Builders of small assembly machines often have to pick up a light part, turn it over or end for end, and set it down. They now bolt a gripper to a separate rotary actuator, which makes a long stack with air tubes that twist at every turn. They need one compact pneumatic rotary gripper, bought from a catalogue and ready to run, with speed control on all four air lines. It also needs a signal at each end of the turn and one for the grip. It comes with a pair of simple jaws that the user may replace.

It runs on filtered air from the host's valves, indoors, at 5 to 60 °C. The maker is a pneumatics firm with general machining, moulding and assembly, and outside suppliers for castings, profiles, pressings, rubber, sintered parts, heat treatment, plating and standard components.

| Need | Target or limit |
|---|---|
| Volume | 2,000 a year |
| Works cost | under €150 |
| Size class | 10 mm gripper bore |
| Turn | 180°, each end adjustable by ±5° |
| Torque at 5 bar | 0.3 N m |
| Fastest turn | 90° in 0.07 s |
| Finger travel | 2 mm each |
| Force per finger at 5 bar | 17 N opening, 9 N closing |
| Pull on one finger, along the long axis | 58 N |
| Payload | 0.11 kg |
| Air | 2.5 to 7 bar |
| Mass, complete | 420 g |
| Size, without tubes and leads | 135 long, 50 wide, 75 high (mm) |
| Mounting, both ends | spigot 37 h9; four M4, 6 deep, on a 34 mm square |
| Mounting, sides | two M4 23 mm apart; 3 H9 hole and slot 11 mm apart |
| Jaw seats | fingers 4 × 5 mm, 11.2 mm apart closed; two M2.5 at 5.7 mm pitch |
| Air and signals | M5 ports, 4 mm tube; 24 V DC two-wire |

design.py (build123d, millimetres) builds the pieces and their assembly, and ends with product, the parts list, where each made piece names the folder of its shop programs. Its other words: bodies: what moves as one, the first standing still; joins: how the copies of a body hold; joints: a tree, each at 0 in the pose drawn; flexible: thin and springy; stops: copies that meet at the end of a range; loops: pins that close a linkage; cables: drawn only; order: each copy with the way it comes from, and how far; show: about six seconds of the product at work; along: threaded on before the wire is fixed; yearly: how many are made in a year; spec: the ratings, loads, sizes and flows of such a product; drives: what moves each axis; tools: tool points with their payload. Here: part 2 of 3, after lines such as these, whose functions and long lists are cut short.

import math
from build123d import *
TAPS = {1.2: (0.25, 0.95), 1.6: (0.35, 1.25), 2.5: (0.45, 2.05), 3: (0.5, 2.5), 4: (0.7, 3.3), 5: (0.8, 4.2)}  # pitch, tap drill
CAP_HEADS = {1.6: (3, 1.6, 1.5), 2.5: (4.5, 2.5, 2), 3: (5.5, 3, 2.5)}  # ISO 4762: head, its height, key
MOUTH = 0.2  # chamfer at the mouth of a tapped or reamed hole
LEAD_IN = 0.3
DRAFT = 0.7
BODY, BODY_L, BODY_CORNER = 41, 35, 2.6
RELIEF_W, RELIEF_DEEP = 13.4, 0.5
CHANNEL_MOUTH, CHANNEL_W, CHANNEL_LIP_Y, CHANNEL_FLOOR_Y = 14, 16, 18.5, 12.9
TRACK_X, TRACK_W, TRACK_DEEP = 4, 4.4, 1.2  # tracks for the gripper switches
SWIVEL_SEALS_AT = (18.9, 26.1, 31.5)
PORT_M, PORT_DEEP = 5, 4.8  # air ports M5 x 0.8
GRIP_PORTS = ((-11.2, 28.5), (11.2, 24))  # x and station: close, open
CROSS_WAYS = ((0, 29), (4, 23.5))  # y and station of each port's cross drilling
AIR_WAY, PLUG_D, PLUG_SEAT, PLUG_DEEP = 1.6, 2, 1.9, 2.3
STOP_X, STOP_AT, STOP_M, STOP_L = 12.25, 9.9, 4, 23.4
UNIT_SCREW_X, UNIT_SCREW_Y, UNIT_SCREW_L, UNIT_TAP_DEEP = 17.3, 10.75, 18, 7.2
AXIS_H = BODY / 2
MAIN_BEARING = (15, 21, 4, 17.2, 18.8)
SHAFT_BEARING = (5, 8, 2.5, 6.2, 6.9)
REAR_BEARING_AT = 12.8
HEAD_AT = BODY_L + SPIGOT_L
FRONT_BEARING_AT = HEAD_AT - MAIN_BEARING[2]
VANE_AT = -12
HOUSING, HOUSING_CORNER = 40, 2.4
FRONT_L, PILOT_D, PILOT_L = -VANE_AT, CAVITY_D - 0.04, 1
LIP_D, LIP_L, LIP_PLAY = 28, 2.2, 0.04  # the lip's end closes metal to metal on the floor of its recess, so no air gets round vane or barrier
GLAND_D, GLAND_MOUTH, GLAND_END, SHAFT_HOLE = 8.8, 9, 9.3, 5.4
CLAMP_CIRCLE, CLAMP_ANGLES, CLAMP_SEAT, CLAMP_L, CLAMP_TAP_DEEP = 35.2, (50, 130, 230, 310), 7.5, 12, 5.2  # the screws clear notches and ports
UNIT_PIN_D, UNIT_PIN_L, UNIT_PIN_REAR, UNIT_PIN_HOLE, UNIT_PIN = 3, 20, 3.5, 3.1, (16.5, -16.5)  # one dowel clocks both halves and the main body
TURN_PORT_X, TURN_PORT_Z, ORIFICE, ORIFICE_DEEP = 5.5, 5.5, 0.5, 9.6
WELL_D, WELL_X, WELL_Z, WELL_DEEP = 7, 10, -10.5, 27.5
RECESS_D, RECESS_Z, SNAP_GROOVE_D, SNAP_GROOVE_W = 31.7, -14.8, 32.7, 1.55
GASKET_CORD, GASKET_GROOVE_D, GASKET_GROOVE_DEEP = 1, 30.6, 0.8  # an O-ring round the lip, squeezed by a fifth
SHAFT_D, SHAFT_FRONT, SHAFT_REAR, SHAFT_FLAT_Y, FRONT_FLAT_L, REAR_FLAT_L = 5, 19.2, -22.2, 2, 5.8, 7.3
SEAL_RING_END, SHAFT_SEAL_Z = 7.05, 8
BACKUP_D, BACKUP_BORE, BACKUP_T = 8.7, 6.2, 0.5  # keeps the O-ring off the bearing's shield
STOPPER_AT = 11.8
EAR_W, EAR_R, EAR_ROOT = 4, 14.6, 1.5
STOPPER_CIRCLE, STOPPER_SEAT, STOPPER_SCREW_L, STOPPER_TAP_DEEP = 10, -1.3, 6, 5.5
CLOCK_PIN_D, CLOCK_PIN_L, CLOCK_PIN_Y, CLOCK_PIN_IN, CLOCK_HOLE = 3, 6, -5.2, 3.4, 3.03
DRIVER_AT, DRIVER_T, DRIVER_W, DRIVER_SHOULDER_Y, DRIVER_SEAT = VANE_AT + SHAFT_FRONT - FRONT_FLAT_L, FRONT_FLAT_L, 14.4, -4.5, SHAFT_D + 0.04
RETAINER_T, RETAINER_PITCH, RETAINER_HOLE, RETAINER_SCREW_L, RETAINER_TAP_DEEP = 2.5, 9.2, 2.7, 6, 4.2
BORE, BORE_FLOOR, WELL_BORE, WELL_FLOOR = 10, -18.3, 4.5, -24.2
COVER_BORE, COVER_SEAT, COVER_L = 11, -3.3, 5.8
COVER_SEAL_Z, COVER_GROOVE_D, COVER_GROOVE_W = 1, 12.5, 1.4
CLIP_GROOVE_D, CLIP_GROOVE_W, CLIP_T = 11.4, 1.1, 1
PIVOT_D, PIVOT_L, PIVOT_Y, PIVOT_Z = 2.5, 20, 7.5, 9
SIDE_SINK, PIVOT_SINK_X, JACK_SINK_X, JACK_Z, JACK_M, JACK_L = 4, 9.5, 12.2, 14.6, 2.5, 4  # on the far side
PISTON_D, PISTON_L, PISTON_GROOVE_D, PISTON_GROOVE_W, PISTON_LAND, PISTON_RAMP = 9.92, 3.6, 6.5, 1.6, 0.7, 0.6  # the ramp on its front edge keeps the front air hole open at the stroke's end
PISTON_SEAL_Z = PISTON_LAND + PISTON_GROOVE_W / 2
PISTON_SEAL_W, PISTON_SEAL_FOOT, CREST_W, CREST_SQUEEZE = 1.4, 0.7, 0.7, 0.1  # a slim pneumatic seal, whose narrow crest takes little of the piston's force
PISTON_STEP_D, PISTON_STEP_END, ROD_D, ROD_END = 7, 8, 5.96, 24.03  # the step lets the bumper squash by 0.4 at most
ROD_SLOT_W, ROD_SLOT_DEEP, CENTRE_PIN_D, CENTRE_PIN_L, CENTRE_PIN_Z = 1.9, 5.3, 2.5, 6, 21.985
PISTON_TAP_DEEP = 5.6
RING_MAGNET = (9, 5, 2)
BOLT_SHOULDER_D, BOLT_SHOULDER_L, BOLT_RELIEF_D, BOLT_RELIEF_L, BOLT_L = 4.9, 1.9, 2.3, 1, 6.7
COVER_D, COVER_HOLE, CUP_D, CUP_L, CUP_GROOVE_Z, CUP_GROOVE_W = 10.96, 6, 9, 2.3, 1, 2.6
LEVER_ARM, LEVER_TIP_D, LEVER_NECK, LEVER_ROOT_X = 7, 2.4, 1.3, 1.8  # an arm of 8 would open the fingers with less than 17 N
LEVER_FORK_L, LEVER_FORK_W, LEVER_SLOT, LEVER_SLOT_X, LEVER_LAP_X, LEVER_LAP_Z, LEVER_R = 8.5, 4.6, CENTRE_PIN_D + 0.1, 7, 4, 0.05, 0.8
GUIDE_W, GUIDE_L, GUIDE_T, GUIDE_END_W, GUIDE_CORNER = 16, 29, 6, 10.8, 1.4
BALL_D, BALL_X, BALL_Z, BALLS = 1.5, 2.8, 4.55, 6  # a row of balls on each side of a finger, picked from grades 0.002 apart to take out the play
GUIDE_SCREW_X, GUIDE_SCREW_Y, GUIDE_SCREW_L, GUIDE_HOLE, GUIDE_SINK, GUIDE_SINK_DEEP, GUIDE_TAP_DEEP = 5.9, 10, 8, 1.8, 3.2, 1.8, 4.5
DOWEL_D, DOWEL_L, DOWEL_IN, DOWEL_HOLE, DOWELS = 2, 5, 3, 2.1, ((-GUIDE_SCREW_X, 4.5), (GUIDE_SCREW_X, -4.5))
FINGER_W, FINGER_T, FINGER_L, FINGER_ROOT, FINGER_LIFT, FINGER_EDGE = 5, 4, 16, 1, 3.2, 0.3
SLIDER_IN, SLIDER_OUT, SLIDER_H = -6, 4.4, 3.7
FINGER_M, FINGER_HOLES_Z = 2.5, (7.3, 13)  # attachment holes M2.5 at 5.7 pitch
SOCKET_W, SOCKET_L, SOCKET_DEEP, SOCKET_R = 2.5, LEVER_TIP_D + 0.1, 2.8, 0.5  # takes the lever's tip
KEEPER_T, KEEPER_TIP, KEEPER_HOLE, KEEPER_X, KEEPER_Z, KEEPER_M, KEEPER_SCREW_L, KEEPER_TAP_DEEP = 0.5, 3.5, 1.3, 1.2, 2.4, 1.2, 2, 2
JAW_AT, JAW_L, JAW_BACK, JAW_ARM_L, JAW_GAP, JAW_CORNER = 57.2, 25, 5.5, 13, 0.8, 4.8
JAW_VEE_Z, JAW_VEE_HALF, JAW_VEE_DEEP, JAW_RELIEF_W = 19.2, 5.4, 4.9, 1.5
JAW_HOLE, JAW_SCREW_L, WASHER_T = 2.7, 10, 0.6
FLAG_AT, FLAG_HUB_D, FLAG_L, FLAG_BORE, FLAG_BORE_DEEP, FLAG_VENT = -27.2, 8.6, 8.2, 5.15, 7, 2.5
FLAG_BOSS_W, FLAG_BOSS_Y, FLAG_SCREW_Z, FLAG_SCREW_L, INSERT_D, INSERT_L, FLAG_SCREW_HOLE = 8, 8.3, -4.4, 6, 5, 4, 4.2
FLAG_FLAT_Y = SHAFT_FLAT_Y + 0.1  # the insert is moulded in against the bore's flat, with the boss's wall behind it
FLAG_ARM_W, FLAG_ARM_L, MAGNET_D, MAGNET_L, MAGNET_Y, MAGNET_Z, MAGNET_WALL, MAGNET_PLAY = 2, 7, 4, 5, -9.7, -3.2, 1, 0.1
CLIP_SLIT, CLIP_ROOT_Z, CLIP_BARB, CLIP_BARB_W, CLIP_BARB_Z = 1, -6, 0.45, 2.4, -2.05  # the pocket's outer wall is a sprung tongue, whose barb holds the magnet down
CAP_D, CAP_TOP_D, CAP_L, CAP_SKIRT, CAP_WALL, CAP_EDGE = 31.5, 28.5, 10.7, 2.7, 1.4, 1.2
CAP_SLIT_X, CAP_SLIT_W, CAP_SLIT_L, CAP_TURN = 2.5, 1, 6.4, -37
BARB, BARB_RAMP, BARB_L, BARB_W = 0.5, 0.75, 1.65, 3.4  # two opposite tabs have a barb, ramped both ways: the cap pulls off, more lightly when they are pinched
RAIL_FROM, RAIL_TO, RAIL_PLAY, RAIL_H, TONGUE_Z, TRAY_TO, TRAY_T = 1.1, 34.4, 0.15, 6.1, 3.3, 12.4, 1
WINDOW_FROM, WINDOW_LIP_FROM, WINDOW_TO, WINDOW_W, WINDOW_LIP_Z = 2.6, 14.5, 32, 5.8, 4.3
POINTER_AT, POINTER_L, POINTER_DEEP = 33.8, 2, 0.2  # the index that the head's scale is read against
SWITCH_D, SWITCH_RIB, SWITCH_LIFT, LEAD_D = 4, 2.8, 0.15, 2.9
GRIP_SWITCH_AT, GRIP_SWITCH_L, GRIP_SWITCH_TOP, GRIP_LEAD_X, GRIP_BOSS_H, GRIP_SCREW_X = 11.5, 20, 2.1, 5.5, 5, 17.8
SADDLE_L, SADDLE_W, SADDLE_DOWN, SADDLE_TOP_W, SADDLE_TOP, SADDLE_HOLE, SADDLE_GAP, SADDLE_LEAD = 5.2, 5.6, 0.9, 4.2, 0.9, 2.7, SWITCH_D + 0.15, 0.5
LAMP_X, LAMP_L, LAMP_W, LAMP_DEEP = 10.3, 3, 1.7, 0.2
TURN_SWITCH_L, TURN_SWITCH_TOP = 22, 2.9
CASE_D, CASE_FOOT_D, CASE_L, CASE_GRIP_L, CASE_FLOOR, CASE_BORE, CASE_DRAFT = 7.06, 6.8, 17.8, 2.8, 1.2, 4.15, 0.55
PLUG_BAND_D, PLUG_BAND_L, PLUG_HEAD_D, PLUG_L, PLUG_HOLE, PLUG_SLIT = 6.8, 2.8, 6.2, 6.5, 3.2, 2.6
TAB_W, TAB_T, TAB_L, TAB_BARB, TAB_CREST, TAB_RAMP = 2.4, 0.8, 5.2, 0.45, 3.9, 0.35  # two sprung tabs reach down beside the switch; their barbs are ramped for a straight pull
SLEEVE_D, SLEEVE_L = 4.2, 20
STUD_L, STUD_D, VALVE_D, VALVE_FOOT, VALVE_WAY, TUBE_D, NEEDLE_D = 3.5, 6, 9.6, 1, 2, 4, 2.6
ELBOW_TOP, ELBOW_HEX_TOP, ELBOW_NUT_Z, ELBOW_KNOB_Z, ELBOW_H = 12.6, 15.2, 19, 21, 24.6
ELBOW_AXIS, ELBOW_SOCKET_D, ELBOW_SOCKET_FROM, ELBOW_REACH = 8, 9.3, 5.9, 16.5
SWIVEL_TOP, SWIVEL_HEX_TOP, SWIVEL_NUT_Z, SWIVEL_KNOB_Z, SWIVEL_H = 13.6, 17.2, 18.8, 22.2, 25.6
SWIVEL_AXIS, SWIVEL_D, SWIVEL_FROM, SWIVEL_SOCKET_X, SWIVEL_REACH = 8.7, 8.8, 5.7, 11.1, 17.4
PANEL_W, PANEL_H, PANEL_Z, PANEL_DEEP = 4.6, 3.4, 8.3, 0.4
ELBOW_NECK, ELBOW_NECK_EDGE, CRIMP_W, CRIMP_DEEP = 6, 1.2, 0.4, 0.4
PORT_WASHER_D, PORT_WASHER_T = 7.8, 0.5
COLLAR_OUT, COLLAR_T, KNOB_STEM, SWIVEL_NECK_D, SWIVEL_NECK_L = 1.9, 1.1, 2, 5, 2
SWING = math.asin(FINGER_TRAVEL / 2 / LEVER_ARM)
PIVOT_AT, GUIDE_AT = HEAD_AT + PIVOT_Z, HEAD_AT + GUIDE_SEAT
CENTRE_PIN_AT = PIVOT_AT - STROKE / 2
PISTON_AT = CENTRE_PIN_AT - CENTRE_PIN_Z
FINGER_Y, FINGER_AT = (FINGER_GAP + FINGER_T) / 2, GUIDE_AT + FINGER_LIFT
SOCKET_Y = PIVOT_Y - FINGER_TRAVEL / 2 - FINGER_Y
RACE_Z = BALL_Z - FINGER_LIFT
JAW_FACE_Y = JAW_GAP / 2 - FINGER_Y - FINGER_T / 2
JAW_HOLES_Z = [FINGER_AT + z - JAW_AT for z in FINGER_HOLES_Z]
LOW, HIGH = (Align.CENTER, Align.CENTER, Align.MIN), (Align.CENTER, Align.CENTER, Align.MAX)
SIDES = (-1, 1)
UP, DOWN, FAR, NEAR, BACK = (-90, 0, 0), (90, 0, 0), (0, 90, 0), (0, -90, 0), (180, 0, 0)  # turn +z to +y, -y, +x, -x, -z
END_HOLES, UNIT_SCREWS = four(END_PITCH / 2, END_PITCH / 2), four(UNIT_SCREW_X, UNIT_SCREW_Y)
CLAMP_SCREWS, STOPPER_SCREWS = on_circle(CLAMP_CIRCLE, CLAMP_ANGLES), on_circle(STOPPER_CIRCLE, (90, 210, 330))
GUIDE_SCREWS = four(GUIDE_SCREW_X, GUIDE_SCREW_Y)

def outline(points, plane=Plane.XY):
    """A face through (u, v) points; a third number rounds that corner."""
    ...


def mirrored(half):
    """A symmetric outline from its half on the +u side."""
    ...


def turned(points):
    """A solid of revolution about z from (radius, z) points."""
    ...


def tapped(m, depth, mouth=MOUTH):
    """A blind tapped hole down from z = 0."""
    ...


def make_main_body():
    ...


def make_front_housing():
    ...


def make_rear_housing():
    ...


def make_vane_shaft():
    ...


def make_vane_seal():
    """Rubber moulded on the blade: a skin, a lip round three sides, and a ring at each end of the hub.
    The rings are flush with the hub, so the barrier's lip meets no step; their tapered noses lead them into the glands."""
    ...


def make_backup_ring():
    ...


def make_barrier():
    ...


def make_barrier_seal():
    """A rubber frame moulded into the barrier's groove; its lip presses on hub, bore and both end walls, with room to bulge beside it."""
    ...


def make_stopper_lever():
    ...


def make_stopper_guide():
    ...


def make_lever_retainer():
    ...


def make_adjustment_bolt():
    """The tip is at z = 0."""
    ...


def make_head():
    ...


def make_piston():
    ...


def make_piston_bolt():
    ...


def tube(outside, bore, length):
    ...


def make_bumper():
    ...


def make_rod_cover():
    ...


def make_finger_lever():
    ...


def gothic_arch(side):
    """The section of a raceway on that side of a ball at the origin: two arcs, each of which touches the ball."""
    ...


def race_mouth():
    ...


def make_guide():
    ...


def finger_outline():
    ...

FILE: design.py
def make_finger():
    with BuildPart() as finger:
        extrude(outline(finger_outline(), Plane.YZ), FINGER_W / 2, both=True)
        chamfer(finger.faces().sort_by(Axis.Z)[-1].edges(), FINGER_EDGE)
        for s in SIDES:
            extrude(Pos(s * BALL_X, 0, RACE_Z) * gothic_arch(-s), FINGER_L, both=True, mode=Mode.SUBTRACT)
        with Locations([Location((s * BALL_X, SLIDER_OUT, RACE_Z), UP) for s in SIDES]):  # the balls go in at the outer end
            add(race_mouth(), mode=Mode.SUBTRACT)
        with BuildSketch():
            with Locations((0, SOCKET_Y)):
                RectangleRounded(SOCKET_W, SOCKET_L, SOCKET_R)
        extrude(amount=SOCKET_DEEP, mode=Mode.SUBTRACT)
        chamfer(finger.faces().sort_by(Axis.Z)[0].inner_wires()[0].edges(), LEAD_IN)
        with Locations([Location((0, 0, z), UP) for z in FINGER_HOLES_Z]):
            Hole(FINGER_M / 2, FINGER_T)
        with Locations([Location((s * KEEPER_X, y, KEEPER_Z), way) for s in SIDES for y, way in ((SLIDER_OUT, UP), (SLIDER_IN, DOWN))]):
            add(tapped(KEEPER_M, KEEPER_TAP_DEEP, 0), mode=Mode.SUBTRACT)
    return finger.part


def keeper_outline():
    w, wing = FINGER_W / 2, KEEPER_TIP - FINGER_W / 2
    return mirrored([(KEEPER_TIP - RACE_Z, 0, 0.3), (KEEPER_TIP, RACE_Z, 0.3), (w, RACE_Z + wing, 0.3), (w, SLIDER_H, 0.3)])


def make_ball_stopper():
    with BuildPart() as plate:
        with BuildSketch():
            add(outline(keeper_outline()))
            with Locations([(s * KEEPER_X, KEEPER_Z) for s in SIDES]):
                Circle(KEEPER_HOLE / 2, mode=Mode.SUBTRACT)
        extrude(amount=KEEPER_T)
    return plate.part


def make_jaw():
    """The face that bears on the finger is y = 0."""
    vee = mirrored([(JAW_VEE_HALF, 0), (JAW_RELIEF_W / 2, JAW_VEE_HALF - JAW_RELIEF_W / 2), (JAW_RELIEF_W / 2, JAW_VEE_DEEP)])
    side = [(0, 0), (JAW_BACK, 0), (JAW_BACK, JAW_L - JAW_CORNER), (JAW_BACK - JAW_CORNER, JAW_L), (JAW_FACE_Y, JAW_L),
            *[(JAW_FACE_Y + deep, JAW_VEE_Z + along) for along, deep in vee], (JAW_FACE_Y, JAW_ARM_L), (0, JAW_ARM_L)]
    with BuildPart() as jaw:
        extrude(outline(side, Plane.YZ), FINGER_W / 2, both=True)
        with Locations([Location((0, 0, z), UP) for z in JAW_HOLES_Z]):
            Hole(JAW_HOLE / 2)
    return jaw.part


def flag_rooms():
    """The magnet lever's bore, the magnet's pocket, the slit that frees its tongue, and the window under the barb."""
    length, width = MAGNET_L + 2 * MAGNET_PLAY, MAGNET_D + 2 * MAGNET_PLAY
    tongue = MAGNET_Y - width / 2
    with BuildPart() as rooms:
        with BuildSketch():
            Circle(FLAG_BORE / 2)
            with Locations((0, FLAG_FLAT_Y)):
                Rectangle(FLAG_BORE, FLAG_BORE, align=(Align.CENTER, Align.MIN), mode=Mode.SUBTRACT)
        extrude(amount=-FLAG_BORE_DEEP)
        Cylinder(FLAG_VENT / 2, FLAG_L, align=HIGH)
        add(pad(-length / 2, length / 2, MAGNET_Y, width, 0, MAGNET_Z - MAGNET_D / 2))
        add(pad(-length / 2 - 2 * MAGNET_WALL, length / 2 + 2 * MAGNET_WALL, tongue + CLIP_SLIT / 2, CLIP_SLIT, 0, CLIP_ROOT_Z))
    half = CLIP_BARB_W / 2 + MAGNET_PLAY
    return rooms.part, pad(-half, half, tongue + CLIP_SLIT / 2, CLIP_SLIT + 2 * MAGNET_PLAY, -FLAG_ARM_L, CLIP_BARB_Z)


def make_magnet_lever():
    """The face toward the housing is z = 0."""
    (rooms, window), wall = flag_rooms(), MAGNET_PLAY + MAGNET_WALL
    tongue = MAGNET_Y - MAGNET_D / 2 - MAGNET_PLAY
    barb = [(tongue - MAGNET_PLAY, CLIP_BARB_Z), (tongue + CLIP_BARB, CLIP_BARB_Z), (tongue + CLIP_BARB, CLIP_BARB_Z + LEAD_IN), (tongue - MAGNET_PLAY, -LEAD_IN)]
    with BuildPart() as lever:
        with BuildSketch():
            Circle(FLAG_HUB_D / 2)
        extrude(amount=-FLAG_L, taper=DRAFT)
        with BuildSketch():
            Rectangle(FLAG_BOSS_W, FLAG_BOSS_Y, align=(Align.CENTER, Align.MIN))
        extrude(amount=-FLAG_L, taper=DRAFT)
        with BuildSketch():
            Rectangle(FLAG_ARM_W, -MAGNET_Y, align=(Align.CENTER, Align.MAX))
            with Locations((0, MAGNET_Y)):
                Rectangle(MAGNET_L + 2 * wall, MAGNET_D + 2 * wall)
        extrude(amount=-FLAG_ARM_L, taper=DRAFT)
        uprights = lever.edges().filter_by(lambda e: e.bounding_box().size.Z > FLAG_ARM_L / 2 and e.center().Y < 0)
        fillet(uprights.filter_by(lambda e: FLAG_ARM_W / 4 < abs(e.center().X) < FLAG_ARM_W), FLAG_ARM_W / 4)  # both roots of the arm
        add([rooms, window], mode=Mode.SUBTRACT)
        extrude(outline(barb, Plane.YZ), CLIP_BARB_W / 2, both=True)
        with Locations(Location((0, FLAG_FLAT_Y, FLAG_SCREW_Z), UP)):
            Cylinder(INSERT_D / 2, INSERT_L, align=LOW, mode=Mode.SUBTRACT)
            Cylinder(FLAG_SCREW_HOLE / 2, FLAG_BOSS_Y, align=LOW, mode=Mode.SUBTRACT)
    return lever.part


def cap_outside():
    """The rim is at z = 0."""
    return [(CAP_D / 2, 0), (CAP_D / 2, -CAP_SKIRT), (CAP_TOP_D / 2, -CAP_L, CAP_EDGE), (0, -CAP_L)]


def make_rear_cap():
    r, lean = CAP_D / 2, CAP_SLIT_L * math.tan(math.radians(DRAFT))
    inside = [(0, CAP_WALL - CAP_L), (CAP_TOP_D / 2 - CAP_WALL + 0.25, CAP_WALL - CAP_L, 0.5), (r - CAP_WALL, -CAP_SKIRT), (r - CAP_WALL + lean, 0)]
    barbs = turned([(r - 1, 0), (r, 0), (r + BARB, -BARB_RAMP), (r + BARB, BARB_RAMP - BARB_L), (r, -BARB_L), (r - 1, -BARB_L)])
    slit = mirrored([(CAP_SLIT_W / 2 + lean, 0), (CAP_SLIT_W / 2, -CAP_SLIT_L, 0.45)])
    with BuildPart() as cap:
        revolve(outline([*cap_outside(), *inside], Plane.XZ), Axis.Z)
        add(barbs & Box(BARB_W, 2 * CAP_D, CAP_L, mode=Mode.PRIVATE))
        for turn in (0, 90):
            for s in SIDES:
                extrude(Rot(0, 0, turn) * Pos(s * CAP_SLIT_X, 0) * outline(slit, Plane.XZ), CAP_D, both=True, mode=Mode.SUBTRACT)
    return cap.part


def pad(x0, x1, y, width, z0, z1, draft=DRAFT):
    """A block from x0 to x1 and from z0 to z1, that narrows toward z1 by its draft."""
    lean = 2 * abs(z1 - z0) * math.tan(math.radians(draft))
    return Solid.make_loft([Pos((x0 + x1) / 2, y, z) * Wire.make_rect(x1 - x0 - k, width - k) for z, k in ((z0, 0), (z1, lean))], ruled=True)


def rail_windows():
    """What the mould's upper and lower half take out of the switch guide."""
    upper = [pad(WINDOW_FROM, WINDOW_LIP_FROM, s * TRACK_X, WINDOW_W, 0, RAIL_H, -DRAFT) for s in SIDES]
    upper += [pad(WINDOW_FROM, WINDOW_LIP_FROM, s * TRACK_X, TRACK_W, 0, -TRACK_DEEP) for s in SIDES]  # the tray carries on the tracks, and the ledges that the holder slides on
    upper += [pad(WINDOW_LIP_FROM - 1, WINDOW_TO, s * TRACK_X, TRACK_W, WINDOW_LIP_Z, RAIL_H, -DRAFT) for s in SIDES]
    return upper, [pad(WINDOW_LIP_FROM - 1, WINDOW_TO, s * TRACK_X, WINDOW_W, WINDOW_LIP_Z, 0, -DRAFT) for s in SIDES]


def make_switch_guide():
    """It stands on the channel's floor at z = 0; x is the station."""
    wide, narrow, shoulder = CHANNEL_W - 2 * RAIL_PLAY, CHANNEL_MOUTH - 2 * RAIL_PLAY, CHANNEL_LIP_Y - CHANNEL_FLOOR_Y - RAIL_PLAY
    upper, lower = rail_windows()
    with BuildPart() as rail:
        add(pad(RAIL_FROM, RAIL_TO, 0, wide, 0, shoulder))
        add(pad(RAIL_FROM, TRAY_TO, 0, wide, 0, -TRACK_DEEP - TRAY_T))  # closes the stopper's cavity
        add(pad(RAIL_FROM - PILOT_L, WINDOW_FROM, 0, narrow, TONGUE_Z, RAIL_H, 0))
        add(pad(WINDOW_LIP_FROM, RAIL_TO - 0.1, 0, narrow, shoulder, RAIL_H, 0))
        add(pad(WINDOW_FROM, WINDOW_LIP_FROM, 0, 2 * TRACK_X, shoulder, RAIL_H, 0))
        add(upper + lower, mode=Mode.SUBTRACT)
        with BuildSketch(Plane.XY.offset(RAIL_H)):
            Polygon((POINTER_AT, 0), (POINTER_AT - POINTER_L, POINTER_L / 2), (POINTER_AT - POINTER_L, -POINTER_L / 2), align=None)
        extrude(amount=-POINTER_DEEP, mode=Mode.SUBTRACT)
    return rail.part


SWITCH_AXIS_Y = CHANNEL_FLOOR_Y - TRACK_DEEP + SWITCH_LIFT + SWITCH_D / 2
SADDLE_SHOULDER = CHANNEL_FLOOR_Y + WINDOW_LIP_Z - SWITCH_AXIS_Y


def saddle_tunnel():
    """The room for the switch under the saddle; its roof is chamfered at both ends."""
    half = SADDLE_L / 2
    side = mirrored([(half, -SADDLE_DOWN), (half, GRIP_SWITCH_TOP + SADDLE_LEAD), (half - SADDLE_LEAD, GRIP_SWITCH_TOP)])
    with BuildPart() as tunnel:
        extrude(outline(side, Plane.XZ), SADDLE_GAP / 2, both=True)
    return tunnel.part


def make_gripper_switch_holder():
    """A saddle over the switch, whose axis is x; it stands on the channel's floor until the switch's screw jacks it up under the guide's lips."""
    section = mirrored([(SADDLE_W / 2, -SADDLE_DOWN), (SADDLE_W / 2 - 0.05, SADDLE_SHOULDER), (SADDLE_TOP_W / 2, SADDLE_SHOULDER), (SADDLE_TOP_W / 2, SADDLE_SHOULDER + SADDLE_TOP)])
    tunnel = saddle_tunnel()
    with BuildPart() as saddle:
        extrude(outline(section, Plane.YZ), SADDLE_L / 2, both=True)
        add(tunnel, mode=Mode.SUBTRACT)
        Hole(SADDLE_HOLE / 2)
    return saddle.part


def case_keyhole():
    """The room for the switch: round, with a slot for its rib."""
    with BuildPart() as room:
        with BuildSketch(Plane.XY.offset(CASE_FLOOR)):
            Circle(CASE_BORE / 2)
            Rectangle(CASE_D, SWITCH_RIB + CASE_BORE - SWITCH_D, align=(Align.MIN, Align.CENTER))
        extrude(amount=CASE_L - CASE_FLOOR, taper=-CASE_DRAFT)
    return room.part


def make_switch_case():
    top, foot, keyhole = CASE_L, CASE_FOOT_D / 2, case_keyhole()
    with BuildPart() as case:
        revolve(outline([(0, 0), (foot - LEAD_IN, 0), (foot, LEAD_IN), (foot, top - CASE_GRIP_L - LEAD_IN), (CASE_D / 2, top - CASE_GRIP_L), (CASE_D / 2, top), (0, top)], Plane.XZ), Axis.Z)
        add(keyhole, mode=Mode.SUBTRACT)
    return case.part


def holder_band():
    """The drafted outside of the holder, from the root of its barbs up to its shoulder."""
    low = 0.1 + TAB_RAMP - TAB_CREST
    return [(PLUG_BAND_D / 2, low), (PLUG_BAND_D / 2 - (PLUG_BAND_L - low) * math.tan(math.radians(DRAFT)), PLUG_BAND_L)]


def make_rotation_switch_holder():
    """A slit plug that goes over the lead, snaps into the well and holds switch and case down; it bears on the switch at z = 0."""
    r, lean = PLUG_BAND_D / 2, (PLUG_L - PLUG_BAND_L) * math.tan(math.radians(DRAFT))
    wall = [(PLUG_HOLE / 2, 0), (r - TAB_T - lean, 0), (r - TAB_T + lean, -TAB_L), (r - 0.1, -TAB_L), (r + TAB_BARB, -TAB_CREST), (r + TAB_BARB, 0.1 - TAB_CREST), *holder_band(),
            (PLUG_HEAD_D / 2, PLUG_BAND_L), (PLUG_HEAD_D / 2 - lean, PLUG_L, 0.5), (PLUG_HOLE / 2 + 2 * lean, PLUG_L)]
    with BuildPart() as plug:
        revolve(outline(wall, Plane.XZ), Axis.Z)
        for s in SIDES:
            add(pad(-WELL_D, WELL_D, s * (TAB_W + WELL_D) / 2, WELL_D, 0, -TAB_L, -DRAFT), mode=Mode.SUBTRACT)
        extrude(outline(mirrored([(PLUG_SLIT / 2, 0), (PLUG_SLIT / 2 + 2 * lean, PLUG_L)]), Plane.XZ), WELL_D, dir=(0, -1, 0), mode=Mode.SUBTRACT)
    return plug.part


# Bought parts

def make_cap_screw(m, length):
    head, high, key = CAP_HEADS[m]
    with BuildPart() as screw:
        add(turned([(0, -length), (0.38 * m, -length), (m / 2, 0.12 * m - length), (m / 2, 0), (head / 2, 0), (head / 2, 0.9 * high), (head / 2 - 0.08 * m, high), (0, high)]))
        with BuildSketch(Plane.XY.offset(high)):
            RegularPolygon(key / 2, 6, major_radius=False)
        extrude(amount=-0.55 * high, mode=Mode.SUBTRACT)
    return screw.part


def make_set_screw(m, length):
    with BuildPart() as screw:
        add(turned([(0, -length), (0.38 * m, -length), (m / 2, 0.12 * m - length), (m / 2, 0), (0, 0)]))
        with BuildSketch():
            RegularPolygon(m / 4, 6, major_radius=False)
        extrude(amount=-0.39 * length, mode=Mode.SUBTRACT)
    return screw.part


def make_keeper_screw():
    with BuildPart() as screw:
        add(turned([(0, -KEEPER_SCREW_L), (0.45, -KEEPER_SCREW_L), (KEEPER_M / 2, 0.15 - KEEPER_SCREW_L), (KEEPER_M / 2, 0), (1, 0), (1, 0.7, 0.35), (0, 0.7)]))
        with BuildSketch(Plane.XY.offset(0.7)):
            Rectangle(1.2, 0.3)
            Rectangle(0.3, 1.2)
        extrude(amount=-0.45, mode=Mode.SUBTRACT)
    return screw.part


def hexagon(flats, z0, z1):
    """A hexagon with chamfered corners."""
    corner = flats / math.sqrt(3)
    with BuildPart() as nut:
        with BuildSketch(Plane.XY.offset(z0)):
            RegularPolygon(corner, 6)
        extrude(amount=z1 - z0)
        add(turned([(0, z0), (flats / 2 - 0.02, z0), (corner + 0.1, z0 + 0.45), (corner + 0.1, z1 - 0.45), (flats / 2 - 0.02, z1), (0, z1)]), mode=Mode.INTERSECT)
    return nut.part


def make_lock_nut():
    blank = hexagon(7, 0, 3.2)
    with BuildPart() as nut:
        add(blank)
        Hole(STOP_M / 2)
    return nut.part


def make_spring_washer():
    ring = tube(4.8, 2.6, WASHER_T)
    with BuildPart() as washer:
        add(ring)
        with Locations(Location((2, 0, WASHER_T / 2), (30, 0, 0))):
            Box(2, 0.2, 3, mode=Mode.SUBTRACT)
    return washer.part


def make_pin(d, length):
    with BuildPart() as pin:
        Cylinder(d / 2, length, align=LOW)
        chamfer(pin.edges().filter_by(GeomType.CIRCLE), d / 10)
    return pin.part


def make_rotation_magnet():
    with BuildPart() as magnet:
        Cylinder(MAGNET_D / 2, MAGNET_L, align=LOW)
    return magnet.part


def make_ball(d):
    with BuildPart() as ball:
        Sphere(d / 2)
    return ball.part


def make_o_ring(bore, cord):
    with BuildPart() as ring:
        Torus((bore + cord) / 2, cord / 2)
    return ring.part


def make_bearing_ring(sizes, outer):
    bore, outside, width, inner_land, outer_land = sizes
    with BuildPart() as ring:
        if outer:  # with its shields, which stand back from the faces
            revolve(outline([(inner_land / 2 + 0.1, 0.3), (outer_land / 2, 0.3), (outer_land / 2, 0), (outside / 2, 0, 0.15), (outside / 2, width, 0.15), (outer_land / 2, width),
                             (outer_land / 2, width - 0.3), (inner_land / 2 + 0.1, width - 0.3)], Plane.XZ), Axis.Z)
        else:
            revolve(outline([(bore / 2, 0, 0.15), (inner_land / 2, 0), (inner_land / 2, width), (bore / 2, width, 0.15)], Plane.XZ), Axis.Z)
    return ring.part


def make_piston_seal():
    """Double-acting: a wide foot sits in the groove, and a round crest runs on the bore."""
    a, b, foot, crest = PISTON_GROOVE_D / 2, BORE / 2 + CREST_SQUEEZE, PISTON_SEAL_W / 2, CREST_W / 2
    flank = [(a, foot), (a + PISTON_SEAL_FOOT, foot), (a + PISTON_SEAL_FOOT + foot - crest, crest), (b - crest, crest)]
    with BuildPart() as seal:
        with BuildSketch(Plane.XZ):
            with BuildLine():
                Polyline(*[(r, -z) for r, z in reversed(flank)], *flank)
                ThreePointArc((b - crest, crest), (b, 0), (b - crest, -crest))
            make_face()
        revolve(axis=Axis.Z)
    return seal.part


def make_rod_seal():
    """A U-cup; its lips open to -z, toward the air."""
    a, b = ROD_D / 2, CUP_D / 2
    with BuildPart() as seal:
        revolve(outline([(a + 0.1, CUP_L), (a - 0.15, 0.4), (a + 0.1, 0), (a + 0.45, 0), ((a + b) / 2, 1.3), (b - 0.45, 0), (b - 0.1, 0), (b + 0.15, 0.4), (b - 0.1, CUP_L)], Plane.XZ), Axis.Z)
    return seal.part


def make_circlip():
    r = CLIP_GROOVE_D / 2
    with BuildPart() as clip:
        with BuildSketch():
            Circle(r)
            with Locations((0, -0.2)):
                Circle(r - 1.4, mode=Mode.SUBTRACT)
            with Locations([(s * 2.3, -3.9) for s in SIDES]):
                Circle(1.1)
                Circle(0.5, mode=Mode.SUBTRACT)
            Rectangle(2.6, r, align=(Align.CENTER, Align.MAX), mode=Mode.SUBTRACT)
        extrude(amount=CLIP_T)
    return clip.part


def make_gripper_switch():
    """Its axis is x, from the rear end; the lead leaves upward."""
    with BuildPart() as switch:
        with BuildSketch(Plane.YZ):
            Circle(SWITCH_D / 2)
            Rectangle(SWITCH_RIB, GRIP_SWITCH_TOP, align=(Align.CENTER, Align.MIN))
        extrude(amount=GRIP_SWITCH_L)
        with Locations((GRIP_LEAD_X, 0, 0)):
            Cylinder(SWITCH_D / 2 - 0.1, GRIP_BOSS_H, align=LOW)
        with Locations((GRIP_SCREW_X, 0, 0)):
            Hole(2.5 / 2)
        with BuildSketch(Plane.XY.offset(GRIP_SWITCH_TOP)):  # the window of its lamp
            with Locations((LAMP_X, 0)):
                RectangleRounded(LAMP_L, LAMP_W, LAMP_W / 4)
        extrude(amount=-LAMP_DEEP, mode=Mode.SUBTRACT)
    return switch.part


def make_rotation_switch():
    """Its axis is z, from the tip; the lead leaves in line."""
    with BuildPart() as switch:
        with BuildSketch():
            Circle(SWITCH_D / 2)
            Rectangle(TURN_SWITCH_TOP, SWITCH_RIB, align=(Align.MIN, Align.CENTER))
        extrude(amount=TURN_SWITCH_L)
    return switch.part


def knurled(d, z0, z1, teeth):
    with BuildPart() as knob:
        with BuildSketch(Plane.XY.offset(z0)):
            Circle(d / 2)
            with PolarLocations(d / 2, teeth):
                Rectangle(1.5 * d / teeth, 1.5 * d / teeth, rotation=45, mode=Mode.SUBTRACT)
        extrude(amount=z1 - z0)
        add(turned([(0, z0), (d / 2 + 0.1, z0), (d / 2 + 0.1, z1 - 0.55), (d / 2 - 0.45, z1), (0, z1)]), mode=Mode.INTERSECT)
    return knob.part


def make_controller_stud(elbow):
    """Stud, needle and lock nut; it seats on z = 0 and the air leaves toward +x."""
    top, hex_top, nut_z, knob_z, axis = (ELBOW_TOP, ELBOW_HEX_TOP, ELBOW_NUT_Z, ELBOW_KNOB_Z, ELBOW_AXIS) if elbow else (SWIVEL_TOP, SWIVEL_HEX_TOP, SWIVEL_NUT_Z, SWIVEL_KNOB_Z, SWIVEL_AXIS)
    heads = [hexagon(8, top, hex_top), knurled(8.2, nut_z, nut_z + 1.9, 36)] if elbow else [knurled(8.8, nut_z, nut_z + 1.4, 36), knurled(6.1, knob_z, SWIVEL_H, 18)]
    with BuildPart() as stud:
        add(turned([(0, -STUD_L), (PORT_M / 2 - 0.5, -STUD_L), (PORT_M / 2, 0.5 - STUD_L), (PORT_M / 2, PORT_WASHER_T), (PORT_WASHER_D / 2, PORT_WASHER_T), (PORT_WASHER_D / 2, VALVE_FOOT), (STUD_D / 2, VALVE_FOOT), (STUD_D / 2, hex_top + 0.4, 0.3),
                    (NEEDLE_D / 2, hex_top + 0.4), (NEEDLE_D / 2, knob_z + KNOB_STEM), (0, knob_z + KNOB_STEM)]))
        add(heads)
        if elbow:
            add(turned([(NEEDLE_D / 2, nut_z + 1), (3, nut_z + 1), (3.2, nut_z + 2), (NEEDLE_D / 2, nut_z + 2)]), mode=Mode.SUBTRACT)
        else:
            with BuildSketch(Plane.XY.offset(top)):
                Circle(4.4)
                Rectangle(8, 9, mode=Mode.INTERSECT)
            extrude(amount=hex_top - top)
            with Locations((0, 0, SWIVEL_H)):
                Box(8, 0.8, 2, mode=Mode.SUBTRACT)
        with BuildSketch(Plane.XY.offset(hex_top)):  # the seam where the needle's guide is crimped in
            Circle(STUD_D / 2 + CRIMP_W)
            Circle(STUD_D / 2, mode=Mode.SUBTRACT)
        extrude(amount=-CRIMP_DEEP, mode=Mode.SUBTRACT)
        with Locations((0, 0, axis + VALVE_WAY / 2 + 0.5)):
            Cylinder(VALVE_WAY / 2 + 0.2, 20, align=HIGH, mode=Mode.SUBTRACT)
        with Locations(Location((0, 0, axis), FAR)):
            Cylinder(VALVE_WAY / 2, STUD_D, align=LOW, mode=Mode.SUBTRACT)
    return stud.part


def make_controller_body(elbow):
    top, axis = (ELBOW_TOP, ELBOW_AXIS) if elbow else (SWIVEL_TOP, SWIVEL_AXIS)
    end = ELBOW_REACH - COLLAR_OUT
    arm = [(VALVE_WAY, 0), (VALVE_WAY, ELBOW_SOCKET_FROM), (ELBOW_SOCKET_D / 2, ELBOW_SOCKET_FROM, 0.6), (ELBOW_SOCKET_D / 2, end), (0, end)] if elbow else [(SWIVEL_D / 2, 0), (SWIVEL_D / 2, SWIVEL_FROM), (0, SWIVEL_FROM)]
    with BuildPart() as body:
        add(turned([(0, VALVE_FOOT), (VALVE_D / 2, VALVE_FOOT, 0.4), (VALVE_D / 2, top, 0.3), (0, top)]))
        if elbow:  # the square neck between valve and socket
            with BuildSketch(Plane.YZ) as neck:
                with Locations((0, axis)):
                    Rectangle(ELBOW_NECK, ELBOW_NECK)
                chamfer(neck.vertices(), ELBOW_NECK_EDGE)
            extrude(amount=ELBOW_SOCKET_FROM)
        with Locations(Location((0, 0, axis), FAR)):
            add(turned([(0, 0), *arm]))
            Cylinder(VALVE_WAY / 2, ELBOW_REACH, align=LOW, mode=Mode.SUBTRACT)
        if elbow:
            with Locations(Location((end, 0, axis), FAR)):
                CounterBoreHole(TUBE_D / 2, TUBE_D / 2 + 1.2, 3, end - ELBOW_SOCKET_FROM - 0.5)
            with Locations([(0, s * VALVE_D / 2, PANEL_Z) for s in SIDES]):
                Box(PANEL_W, 2 * PANEL_DEEP, PANEL_H, mode=Mode.SUBTRACT)
        else:
            with Locations(Location((SWIVEL_FROM, 0, axis), FAR)):
                Hole(SWIVEL_NECK_D / 2, SWIVEL_NECK_L)
        Hole(STUD_D / 2)
    return body.part

def make_controller_knob():
    blank = knurled(5.2, ELBOW_KNOB_Z, ELBOW_H, 14)
    with BuildPart() as knob:
        add(blank)
        with Locations((0, 0, ELBOW_KNOB_Z)):
            Hole(NEEDLE_D / 2, KNOB_STEM)
    return knob.part


def make_controller_swivel():
    """The plated elbow of a universal controller: it turns about x, and its socket looks toward -y."""
    r, end = SWIVEL_D / 2, SWIVEL_REACH - COLLAR_OUT
    with BuildPart() as swivel:
        with Locations(Location((SWIVEL_FROM, 0, 0), FAR)):
            Cylinder(r, SWIVEL_SOCKET_X + r - SWIVEL_FROM, align=LOW)
            Cylinder(SWIVEL_NECK_D / 2, SWIVEL_NECK_L, align=HIGH)
        with Locations((SWIVEL_SOCKET_X + r, 0, 0)):
            Box(SWIVEL_D - 0.6, r, SWIVEL_D, align=(Align.MAX, Align.MAX, Align.CENTER))
        with Locations(Location((SWIVEL_SOCKET_X, 0, 0), DOWN)):
            add(turned([(0, 1), (r - 0.1, 1), (r - 0.1, end, 0.5), (0, end)]))
        with Locations(Location((SWIVEL_SOCKET_X, -end, 0), DOWN)):
            CounterBoreHole(TUBE_D / 2, TUBE_D / 2 + 1.2, 3, end + TUBE_D / 2)
        with Locations(Location((SWIVEL_SOCKET_X, 0, 0), NEAR)):
            Cylinder(VALVE_WAY / 2, SWIVEL_SOCKET_X, align=LOW, mode=Mode.SUBTRACT)
    return swivel.part


def make_controller_collar(d):
    """The release ring; its face is z = 0."""
    bore, neck = TUBE_D / 2 + 0.1, TUBE_D / 2 + 1.2
    with BuildPart() as collar:
        revolve(outline([(bore + 0.3, 0), (d / 2, 0, 0.5), (d / 2, -COLLAR_T), (neck, -COLLAR_T), (neck, -COLLAR_OUT - 3), (bore, -COLLAR_OUT - 3), (bore, -0.3)], Plane.XZ), Axis.Z)
    return collar.part


# Places

def at(station, x=0, y=0, turn=(0, 0, 0), side=1):
    """A place on the long axis; side -1 is the same place for the lower finger."""
    return Location(Plane((0, 0, AXIS_H), x_dir=(0, side, 0), z_dir=(1, 0, 0))) * Location((x, y, station), turn)


def spot(station, x=0, y=0):
    return [station, x, AXIS_H + y]


def toward(a, b):
    return Location(Plane(a, z_dir=Vector(b) - Vector(a)))


def names(name, count, first=1):
    return [f"{name}-{k}" for k in range(first, first + count)]


BOTH = (1, -1)  # upper, lower
ELBOWS = [Location(spot(GRIP_PORTS[0][1], GRIP_PORTS[0][0], BODY / 2), (0, 0, 180)), Location(spot(VANE_AT + TURN_PORT_Z, -TURN_PORT_X, HOUSING / 2), (0, 0, -87))]
UNIVERSALS = [Location(spot(GRIP_PORTS[1][1], GRIP_PORTS[1][0], BODY / 2)), Location(spot(VANE_AT + TURN_PORT_Z, TURN_PORT_X, HOUSING / 2), (0, 0, 30))]
SWIVELS = [place * Location((0, 0, SWIVEL_AXIS), (droop, 0, 0)) for place, droop in zip(UNIVERSALS, (0, -3))]
ELBOW_MOUTHS = [place * Location((ELBOW_REACH, 0, ELBOW_AXIS), FAR) for place in ELBOWS]
SWIVEL_MOUTHS = [place * Location((SWIVEL_SOCKET_X, -SWIVEL_REACH, 0), DOWN) for place in SWIVELS]
WELLS = [Pos(*spot(VANE_AT + WELL_Z, s * WELL_X, HOUSING / 2 - WELL_DEEP)) for s in SIDES]
GRIP_SWITCH = Pos(*spot(GRIP_SWITCH_AT, -TRACK_X, SWITCH_AXIS_Y))
KEEPERS = [at(FINGER_AT, 0, FINGER_Y + y, DOWN, side) for side in BOTH for y in (SLIDER_IN, SLIDER_OUT + KEEPER_T)]
BALL_ROW = [FINGER_Y + SLIDER_OUT - (SLIDER_OUT - SLIDER_IN) * (k + 0.5) / BALLS for k in range(BALLS)]
FLAG = at(FLAG_AT)

# Switch leads: where each leaves its switch, both ends of its marker sleeve, and its cut end
WELL_TOP = HOUSING / 2 - WELL_DEEP + CASE_FLOOR + TURN_SWITCH_L
LEADS = [[spot(VANE_AT + WELL_Z, -WELL_X, WELL_TOP), (-22, -9.3, 47.6), (-14.4, -3, 65), (-13.9, -2.6, 66.2)],
         [spot(VANE_AT + WELL_Z, WELL_X, WELL_TOP), (-22.4, 9.5, 45.5), (-16.8, 4, 63.9), (-5.3, -3.1, 73.4)],
         [spot(GRIP_SWITCH_AT + GRIP_LEAD_X, -TRACK_X, SWITCH_AXIS_Y + GRIP_BOSS_H), (17.3, -3.8, 44.6), (20.2, -1.6, 64.3), (28.7, -3.5, 72.5)]]
LEAD_ENDS = [(0.4, 0.3, 0.9), (0.7, -0.55, 0.45), (0.85, -0.25, 0.45)]

if __name__ == "__main__":
    main_inner, main_outer = make_bearing_ring(MAIN_BEARING, False), make_bearing_ring(MAIN_BEARING, True)
    shaft_inner, shaft_outer = make_bearing_ring(SHAFT_BEARING, False), make_bearing_ring(SHAFT_BEARING, True)
    main_seats, shaft_seats = (FRONT_BEARING_AT, REAR_BEARING_AT), (VANE_AT + GLAND_END, VANE_AT - GLAND_END - SHAFT_BEARING[2])
    swivel_seal, shaft_seal, plug, ball = make_o_ring(14.5, 1.5), make_o_ring(6, 1.5), make_ball(PLUG_D), make_ball(BALL_D)
    lever, finger, jaw, keeper, keeper_screw = make_finger_lever(), make_finger(), make_jaw(), make_ball_stopper(), make_keeper_screw()
    stop_bolt, lock_nut, washer, sleeve = make_adjustment_bolt(), make_lock_nut(), make_spring_washer(), tube(SLEEVE_D, LEAD_D + 0.2, SLEEVE_L)
    case, switch, holder = make_switch_case(), make_rotation_switch(), make_rotation_switch_holder()
    elbow_stud, elbow_body, elbow_knob, elbow_collar = make_controller_stud(True), make_controller_body(True), make_controller_knob(), make_controller_collar(9)
    universal_stud, universal_body, swivel, universal_collar = make_controller_stud(False), make_controller_body(False), make_controller_swivel(), make_controller_collar(7.8)
    jaw_back = FINGER_Y + FINGER_T / 2 + JAW_BACK

    assembly = Compound(children=[
        at(0) * make_main_body(),  # Main body-1
        *[at(z) * main_outer for z in main_seats],  # Main bearing outer ring
        *[at(z) * main_inner for z in main_seats],  # Main bearing inner ring
        *[at(z) * swivel_seal for z in SWIVEL_SEALS_AT],  # Swivel O-ring
        *[at(z, s * (BODY / 2 - RELIEF_DEEP - PLUG_D / 2 - MOUTH), y) * plug for s, (y, z) in zip(SIDES, CROSS_WAYS)],  # Plug ball
        *[at(STOP_AT, s * STOP_X, EAR_W / 2, UP) * stop_bolt for s in SIDES],  # Adjustment bolt
        *[Pos(*spot(STOP_AT, s * STOP_X, BODY / 2)) * lock_nut for s in SIDES],  # Lock nut
        at(VANE_AT) * make_front_housing(),  # Front vane housing-1
        at(VANE_AT) * make_rear_housing(),  # Rear vane housing-1
        at(VANE_AT - GASKET_GROOVE_DEEP / 2) * make_o_ring(LIP_D, GASKET_CORD),  # Housing gasket-1
        at(VANE_AT - UNIT_PIN_REAR, *UNIT_PIN) * make_pin(UNIT_PIN_D, UNIT_PIN_L),  # Vane unit dowel-1
        at(VANE_AT) * make_vane_shaft(),  # Vane shaft-1
        at(VANE_AT) * make_vane_seal(),  # Vane seal-1
        at(VANE_AT) * make_barrier(),  # Barrier-1
        at(VANE_AT) * make_barrier_seal(),  # Barrier seal-1
        *[at(z) * shaft_outer for z in shaft_seats],  # Shaft bearing outer ring
        *[at(z) * shaft_inner for z in shaft_seats],  # Shaft bearing inner ring
        *[at(VANE_AT + s * SHAFT_SEAL_Z) * shaft_seal for s in BOTH],  # Shaft O-ring
        *[at(VANE_AT + s * (GLAND_END - BACKUP_T / 2) - BACKUP_T / 2) * make_backup_ring() for s in BOTH],  # Backup ring
        *[at(VANE_AT + CLAMP_SEAT, x, y) * make_cap_screw(3, CLAMP_L) for x, y in CLAMP_SCREWS],  # Housing screw
        *[at(VANE_AT, x, y, BACK) * make_cap_screw(3, UNIT_SCREW_L) for x, y in UNIT_SCREWS],  # Vane unit screw
        at(DRIVER_AT) * make_stopper_guide(),  # Stopper guide-1
        at(DRIVER_AT + DRIVER_T / 2, 0, SHAFT_FLAT_Y, UP) * make_lever_retainer(),  # Lever retainer-1
        *[at(DRIVER_AT + DRIVER_T / 2, s * RETAINER_PITCH / 2, SHAFT_FLAT_Y + RETAINER_T, UP) * make_cap_screw(2.5, RETAINER_SCREW_L) for s in SIDES],  # Retainer screw
        at(STOPPER_AT) * make_stopper_lever(),  # Stopper lever-1
        *[at(STOPPER_AT + STOPPER_SEAT, x, y, BACK) * make_cap_screw(3, STOPPER_SCREW_L) for x, y in STOPPER_SCREWS],  # Stopper lever screw
        at(STOPPER_AT + CLOCK_PIN_IN - CLOCK_PIN_L, 0, CLOCK_PIN_Y) * make_pin(CLOCK_PIN_D, CLOCK_PIN_L),  # Parallel pin-1
        FLAG * make_magnet_lever(),  # Magnet lever-1
        FLAG * Location((-MAGNET_L / 2, MAGNET_Y, MAGNET_Z), FAR) * make_rotation_magnet(),  # Rotation magnet-1
        FLAG * Location((0, FLAG_FLAT_Y + INSERT_L, FLAG_SCREW_Z), UP) * tube(INSERT_D, 4, -INSERT_L),  # Threaded insert-1
        FLAG * Location((0, SHAFT_FLAT_Y + FLAG_SCREW_L, FLAG_SCREW_Z), UP) * make_set_screw(4, FLAG_SCREW_L),  # Magnet lever set screw-1
        at(VANE_AT + RECESS_Z, turn=(0, 0, CAP_TURN)) * make_rear_cap(),  # Rear cap-1
        at(HEAD_AT) * make_head(),  # Head-1
        at(PISTON_AT) * make_piston(),  # Piston-1
        at(PISTON_AT + PISTON_SEAL_Z) * make_piston_seal(),  # Piston seal-1
        at(PISTON_AT - RING_MAGNET[2]) * tube(*RING_MAGNET),  # Piston magnet-1
        at(PISTON_AT - RING_MAGNET[2]) * make_piston_bolt(),  # Piston bolt-1
        at(PISTON_AT + PISTON_L) * make_bumper(),  # Bumper-1
        at(HEAD_AT + COVER_SEAT) * make_rod_cover(),  # Rod cover-1
        at(HEAD_AT + COVER_SEAT + CUP_GROOVE_Z + CUP_GROOVE_W - CUP_L) * make_rod_seal(),  # Rod seal-1
        at(HEAD_AT + COVER_SEAL_Z) * make_o_ring(10.5, 1),  # Cover O-ring-1
        at(HEAD_AT + COVER_SEAT + COVER_L) * make_circlip(),  # Circlip-1
        at(CENTRE_PIN_AT, -CENTRE_PIN_L / 2, 0, FAR) * make_pin(CENTRE_PIN_D, CENTRE_PIN_L),  # Centre pin-1
        *[at(PIVOT_AT, 0, PIVOT_Y, side=s) * Location(Plane.YZ) * Rot(0, 0, math.degrees(SWING)) * lever for s in BOTH],  # Finger lever
        *[at(PIVOT_AT, PIVOT_SINK_X - PIVOT_L, s * PIVOT_Y, FAR) * make_pin(PIVOT_D, PIVOT_L) for s in BOTH],  # Pivot pin
        at(GUIDE_AT) * make_guide(),  # Guide-1
        *[at(GUIDE_AT - DOWEL_IN, x, y) * make_pin(DOWEL_D, DOWEL_L) for x, y in DOWELS],  # Guide dowel
        *[at(GUIDE_AT + GUIDE_T - GUIDE_SINK_DEEP, x, y) * make_cap_screw(1.6, GUIDE_SCREW_L) for x, y in GUIDE_SCREWS],  # Guide screw
        *[at(HEAD_AT + JACK_Z, GUIDE_W / 2 + JACK_L, s * PIVOT_Y, FAR) * make_set_screw(JACK_M, JACK_L) for s in BOTH],  # Guide set screw
        *[at(FINGER_AT, 0, FINGER_Y, side=s) * finger for s in BOTH],  # Finger
        *[at(GUIDE_AT + BALL_Z, x * BALL_X, y, side=s) * ball for s in BOTH for x in SIDES for y in BALL_ROW],  # Guide ball
        *[place * keeper for place in KEEPERS],  # Ball stopper
        *[at(FINGER_AT + KEEPER_Z, x * KEEPER_X, FINGER_Y + y, way, s) * keeper_screw for s in BOTH for y, way in ((SLIDER_IN - KEEPER_T, DOWN), (SLIDER_OUT + KEEPER_T, UP)) for x in SIDES],  # Ball stopper screw
        *[at(JAW_AT, 0, FINGER_Y + FINGER_T / 2, side=s) * jaw for s in BOTH],  # Jaw
        *[at(JAW_AT + z, 0, jaw_back, UP, s) * washer for s in BOTH for z in JAW_HOLES_Z],  # Jaw washer
        *[at(JAW_AT + z, 0, jaw_back + WASHER_T, UP, s) * make_cap_screw(FINGER_M, JAW_SCREW_L) for s in BOTH for z in JAW_HOLES_Z],  # Jaw screw
        Pos(*spot(0, 0, CHANNEL_FLOOR_Y)) * make_switch_guide(),  # Switch guide-1
        GRIP_SWITCH * make_gripper_switch(),  # Gripper switch-1
        GRIP_SWITCH * Pos(GRIP_SCREW_X, 0, JACK_L - SWITCH_D / 2 - SWITCH_LIFT) * make_set_screw(2.5, JACK_L),  # Switch set screw-1
        GRIP_SWITCH * Pos(GRIP_SCREW_X, 0, 0) * make_gripper_switch_holder(),  # Gripper switch holder-1
        *[well * Rot(0, 0, -90) * case for well in WELLS],  # Switch case
        *[well * Location((0, 0, CASE_FLOOR), (0, 0, -90)) * switch for well in WELLS],  # Rotation switch
        *[well * Pos(0, 0, CASE_FLOOR + TURN_SWITCH_L) * holder for well in WELLS],  # Rotation switch holder
        *[toward(lead[1], lead[2]) * sleeve for lead in LEADS],  # Marker sleeve
        *[place * tube(PORT_WASHER_D, PORT_M, PORT_WASHER_T) for place in [*ELBOWS, *UNIVERSALS]],  # Port sealing washer
        *[place * elbow_stud for place in ELBOWS],  # Elbow controller stud
        *[place * elbow_body for place in ELBOWS],  # Elbow controller body
        *[place * elbow_knob for place in ELBOWS],  # Elbow controller knob
        *[place * elbow_collar for place in ELBOW_MOUTHS],  # Elbow controller collar
        *[place * universal_stud for place in UNIVERSALS],  # Universal controller stud
        *[place * universal_body for place in UNIVERSALS],  # Universal controller body
        *[place * swivel for place in SWIVELS],  # Universal controller swivel
        *[place * universal_collar for place in SWIVEL_MOUTHS],  # Universal controller collar
    ])


def made(name, material, finish, **more):
    return {name: {"folder": name.lower().replace(" ", "_"), "material": material, "finish": finish, **more}}


def thread(male, m, start, end):
    return {"male": male, "d": m, "pitch": TAPS[m][0], "from": list(start), "to": list(end)}


def put(copies, way, travel=30):
    return {"put": [copies] if isinstance(copies, str) else copies, "from": list(way), "travel": travel}


def finger_steps(k, s):
    """One finger into the guide: its inner plate first, the balls from the outer end, then the outer plate."""
    out, first = (0, 0, s), 2 * BALLS * (k - 1) + 1
    return [{"group": f"finger {k}", "steps": [{"put": [f"Finger-{k}"]}, put(f"Ball stopper-{2 * k - 1}", (0, 0, -s), 5), *[put(screw, (0, 0, -s), 5) for screw in names("Ball stopper screw", 2, 4 * k - 3)]]},
            put(f"@finger {k}", out, 20),
            *[put([f"Guide ball-{first + n}", f"Guide ball-{first + BALLS + n}"], out, 18) for n in reversed(range(BALLS))],
            put(f"Ball stopper-{2 * k}", out, 8), *[put(screw, out, 8) for screw in names("Ball stopper screw", 2, 4 * k - 1)]]


def finger_copies(k):
    return [f"Finger-{k}", f"Jaw-{k}", *names("Guide ball", 2 * BALLS, 2 * BALLS * (k - 1) + 1), *names("Ball stopper", 2, 2 * k - 1), *names("Ball stopper screw", 4, 4 * k - 3),
            *names("Jaw washer", 2, 2 * k - 1), *names("Jaw screw", 2, 2 * k - 1)]


def lead(points, end):
    start, a, b, tip = (Vector(p) for p in points)
    along = list((b - a).normalized())
    return {"d": LEAD_D, "finish": "#c9c294 plastic", "through": [["frame", list(start), [0, 0, 1]], ["frame", list(start + Vector(0, 0, (a - start).Z * 0.65)), [0, 0, 1]],
                                                                    ["frame", list(a), along], ["frame", list(b), along], ["frame", list(tip), list(end)]]}


FRONT, REAR, TOP, FAR_SIDE, NEAR_SIDE = (1, 0, 0), (-1, 0, 0), (0, 0, 1), (0, 1, 0), (0, -1, 0)
ANODISED, STAINLESS, RUBBER, WHITE = "#c9ccce anodised aluminium", "stainless steel", "black rubber", "#e2dfd3 plastic"
MAIN_BEARING_NAME, SHAFT_BEARING_NAME = "thin section ball bearing 6702ZZ, 15 x 21 x 4", "miniature ball bearing MR85ZZ, 5 x 8 x 2.5"
ELBOW_NAME, UNIVERSAL_NAME = "speed controller, meter-out, elbow, M5, 4 mm tube, 10 bar", "speed controller, meter-out, universal, M5, 4 mm tube, 10 bar"
STUD_THREAD = [thread(True, PORT_M, (0, 0, 0), (0, 0, -STUD_L))]
UNHOOK = LEVER_FORK_L - PIVOT_Y + CENTRE_PIN_D / 2  # how far a lever slides to leave the centre pin
TIP_AT = PIVOT_AT + LEVER_ARM * math.cos(SWING)
FINGERS = list(zip((1, 2), BOTH, ("upper", "lower")))

product = {
    "name": "Pneumatic rotary gripper, 10 mm bore, 180 degrees",
    "yearly": 2000,
    "pieces": {
        **made("Main body", "aluminium 6063-T6", ANODISED, threads=[thread(False, STOP_M, (s * STOP_X, BODY / 2, STOP_AT), (s * STOP_X, BODY / 4, STOP_AT)) for s in SIDES]),
        **made("Front vane housing", "aluminium 6063-T6", ANODISED),
        **made("Rear vane housing", "aluminium 6063-T6", ANODISED),
        **made("Vane shaft", "stainless steel 303", STAINLESS),
        **made("Vane seal", "rubber NBR", RUBBER),
        **made("Barrier", "PBT-GF30", WHITE),
        **made("Barrier seal", "rubber NBR", RUBBER),
        **made("Backup ring", "stainless steel 303", STAINLESS),
        **made("Stopper guide", "stainless steel 420", STAINLESS),
        **made("Lever retainer", "structural steel S355", "zinc steel"),
        **made("Stopper lever", "alloy steel 42CrMo4", "blackened steel"),
        **made("Adjustment bolt", "bolt steel 23MnB4", "#b39372 nickel", threads=[thread(True, STOP_M, (0, 0, 0), (0, 0, STOP_L))]),
        **made("Magnet lever", "acetal (POM)", WHITE),
        **made("Rear cap", "acetal (POM)", "#9a9683 plastic"),
        **made("Head", "aluminium 6061-T6", ANODISED),
        **made("Piston", "stainless steel 303", STAINLESS, threads=[thread(False, 3, (0, 0, 0), (0, 0, PISTON_TAP_DEEP))]),
        **made("Piston bolt", "stainless steel 303", STAINLESS, threads=[thread(True, 3, (0, 0, BOLT_SHOULDER_L + BOLT_RELIEF_L), (0, 0, BOLT_L))]),
        **made("Bumper", "TPU", "#d8c890 plastic"),
        **made("Rod cover", "brass C360", "brass"),
        **made("Finger lever", "stainless steel 420", STAINLESS),
        **made("Guide", "stainless steel 420", "#8f887b steel"),
        **made("Finger", "stainless steel 420", "#8f887b steel"),
        **made("Ball stopper", "stainless steel 304", STAINLESS),
        **made("Jaw", "stainless steel 303", STAINLESS),
        **made("Switch guide", "PA6", "#77745a plastic"),
        **made("Gripper switch holder", "PA6", WHITE),
        **made("Switch case", "PA6", WHITE),
        **made("Rotation switch holder", "PA6", WHITE),
        "Main bearing outer ring": {"bought": MAIN_BEARING_NAME, "material": "bearing steel", "finish": "ground steel", "grams": 2},
        "Main bearing inner ring": {"bought": MAIN_BEARING_NAME, "material": "bearing steel", "finish": "ground steel", "grams": 1.4},
        "Shaft bearing outer ring": {"bought": SHAFT_BEARING_NAME, "material": "bearing steel", "finish": "ground steel", "grams": 0.25},
        "Shaft bearing inner ring": {"bought": SHAFT_BEARING_NAME, "material": "bearing steel", "finish": "ground steel", "grams": 0.15},
        "Swivel O-ring": {"bought": "ORING 14.5x1.5", "material": "rubber NBR, 60 Shore A"},
        "Shaft O-ring": {"bought": "ORING 6x1.5", "material": "rubber NBR"},
        "Housing gasket": {"bought": f"ORING {LIP_D}x{GASKET_CORD}", "material": "rubber NBR"},
        "Piston seal": {"bought": "pneumatic piston seal 10 x 6.5 x 1.4, NBR, double-acting, 10 bar", "material": "rubber NBR", "finish": RUBBER, "grams": 0.06},
        "Cover O-ring": {"bought": "ORING 10.5x1", "material": "rubber NBR"},
        "Rod seal": {"bought": "pneumatic rod seal 6 x 9 x 2.3, NBR U-cup, 10 bar", "material": "rubber NBR", "finish": RUBBER, "grams": 0.08},
        "Circlip": {"bought": "inverted bore circlip 11 x 1, groove 11.4 x 1.1", "material": "spring steel", "finish": "blackened spring steel", "grams": 0.3, "flexible": True},
        "Plug ball": {"bought": f"BALL {PLUG_D}"},
        "Guide ball": {"bought": f"BALL {BALL_D}"},
        "Lock nut": {"bought": f"ISO4032 M{STOP_M}", "finish": "nickel"},
        "Housing screw": {"bought": f"ISO4762 M3x{CLAMP_L}", "finish": STAINLESS},
        "Vane unit screw": {"bought": f"ISO4762 M3x{UNIT_SCREW_L}", "finish": STAINLESS},
        "Retainer screw": {"bought": f"ISO4762 M2.5x{RETAINER_SCREW_L}", "finish": STAINLESS},
        "Stopper lever screw": {"bought": f"ISO4762 M3x{STOPPER_SCREW_L}"},
        "Guide screw": {"bought": f"ISO4762 M1.6x{GUIDE_SCREW_L}", "finish": STAINLESS},
        "Jaw screw": {"bought": f"ISO4762 M{FINGER_M}x{JAW_SCREW_L}", "finish": STAINLESS},
        "Guide set screw": {"bought": f"ISO4026 M{JACK_M}x{JACK_L}", "finish": STAINLESS},
        "Switch set screw": {"bought": f"ISO4026 M2.5x{JACK_L}", "finish": STAINLESS},
        "Magnet lever set screw": {"bought": f"ISO4026 M4x{FLAG_SCREW_L}", "finish": STAINLESS},
        "Ball stopper screw": {"bought": "miniature pan head screw M1.2 x 2, cross recess, stainless", "material": "stainless steel 304", "finish": STAINLESS, "grams": 0.03,
                               "threads": [thread(True, KEEPER_M, (0, 0, 0), (0, 0, -KEEPER_SCREW_L))]},
        "Jaw washer": {"bought": "spring lock washer M2.5, JIS B 1251, 2.6 x 4.8 x 0.6", "material": "stainless steel 304", "finish": STAINLESS, "grams": 0.06},
        "Threaded insert": {"bought": f"INSERT M4x{INSERT_L}"},
        "Parallel pin": {"bought": f"ISO2338 {CLOCK_PIN_D}x{CLOCK_PIN_L}"},
        "Vane unit dowel": {"bought": f"ISO2338 {UNIT_PIN_D}x{UNIT_PIN_L}"},
        "Guide dowel": {"bought": f"ISO2338 {DOWEL_D}x{DOWEL_L}"},
        "Centre pin": {"bought": "hardened dowel pin 2.5 m6 x 6, steel, ISO 8734", "material": "hardened steel, 60 HRC", "finish": "ground steel", "grams": 0.23},
        "Pivot pin": {"bought": "hardened dowel pin 2.5 m6 x 20, steel, ISO 8734", "material": "hardened steel, 60 HRC", "finish": "ground steel", "grams": 0.77},
        "Rotation magnet": {"bought": f"MAGNET {MAGNET_D}x{MAGNET_L}"},
        "Piston magnet": {"bought": "ring magnet 9 x 5 x 2, magnetised along, neodymium", "material": "neodymium magnet", "finish": "nickel", "grams": 0.66},
        "Gripper switch": {"bought": "solid-state magnetic sensor, 2-wire, 24 V DC 40 mA, upright lead", "material": "PBT", "finish": WHITE, "grams": 1.5,
                           "threads": [thread(False, 2.5, (GRIP_SCREW_X, 0, -SWITCH_D / 2), (GRIP_SCREW_X, 0, GRIP_SWITCH_TOP))]},
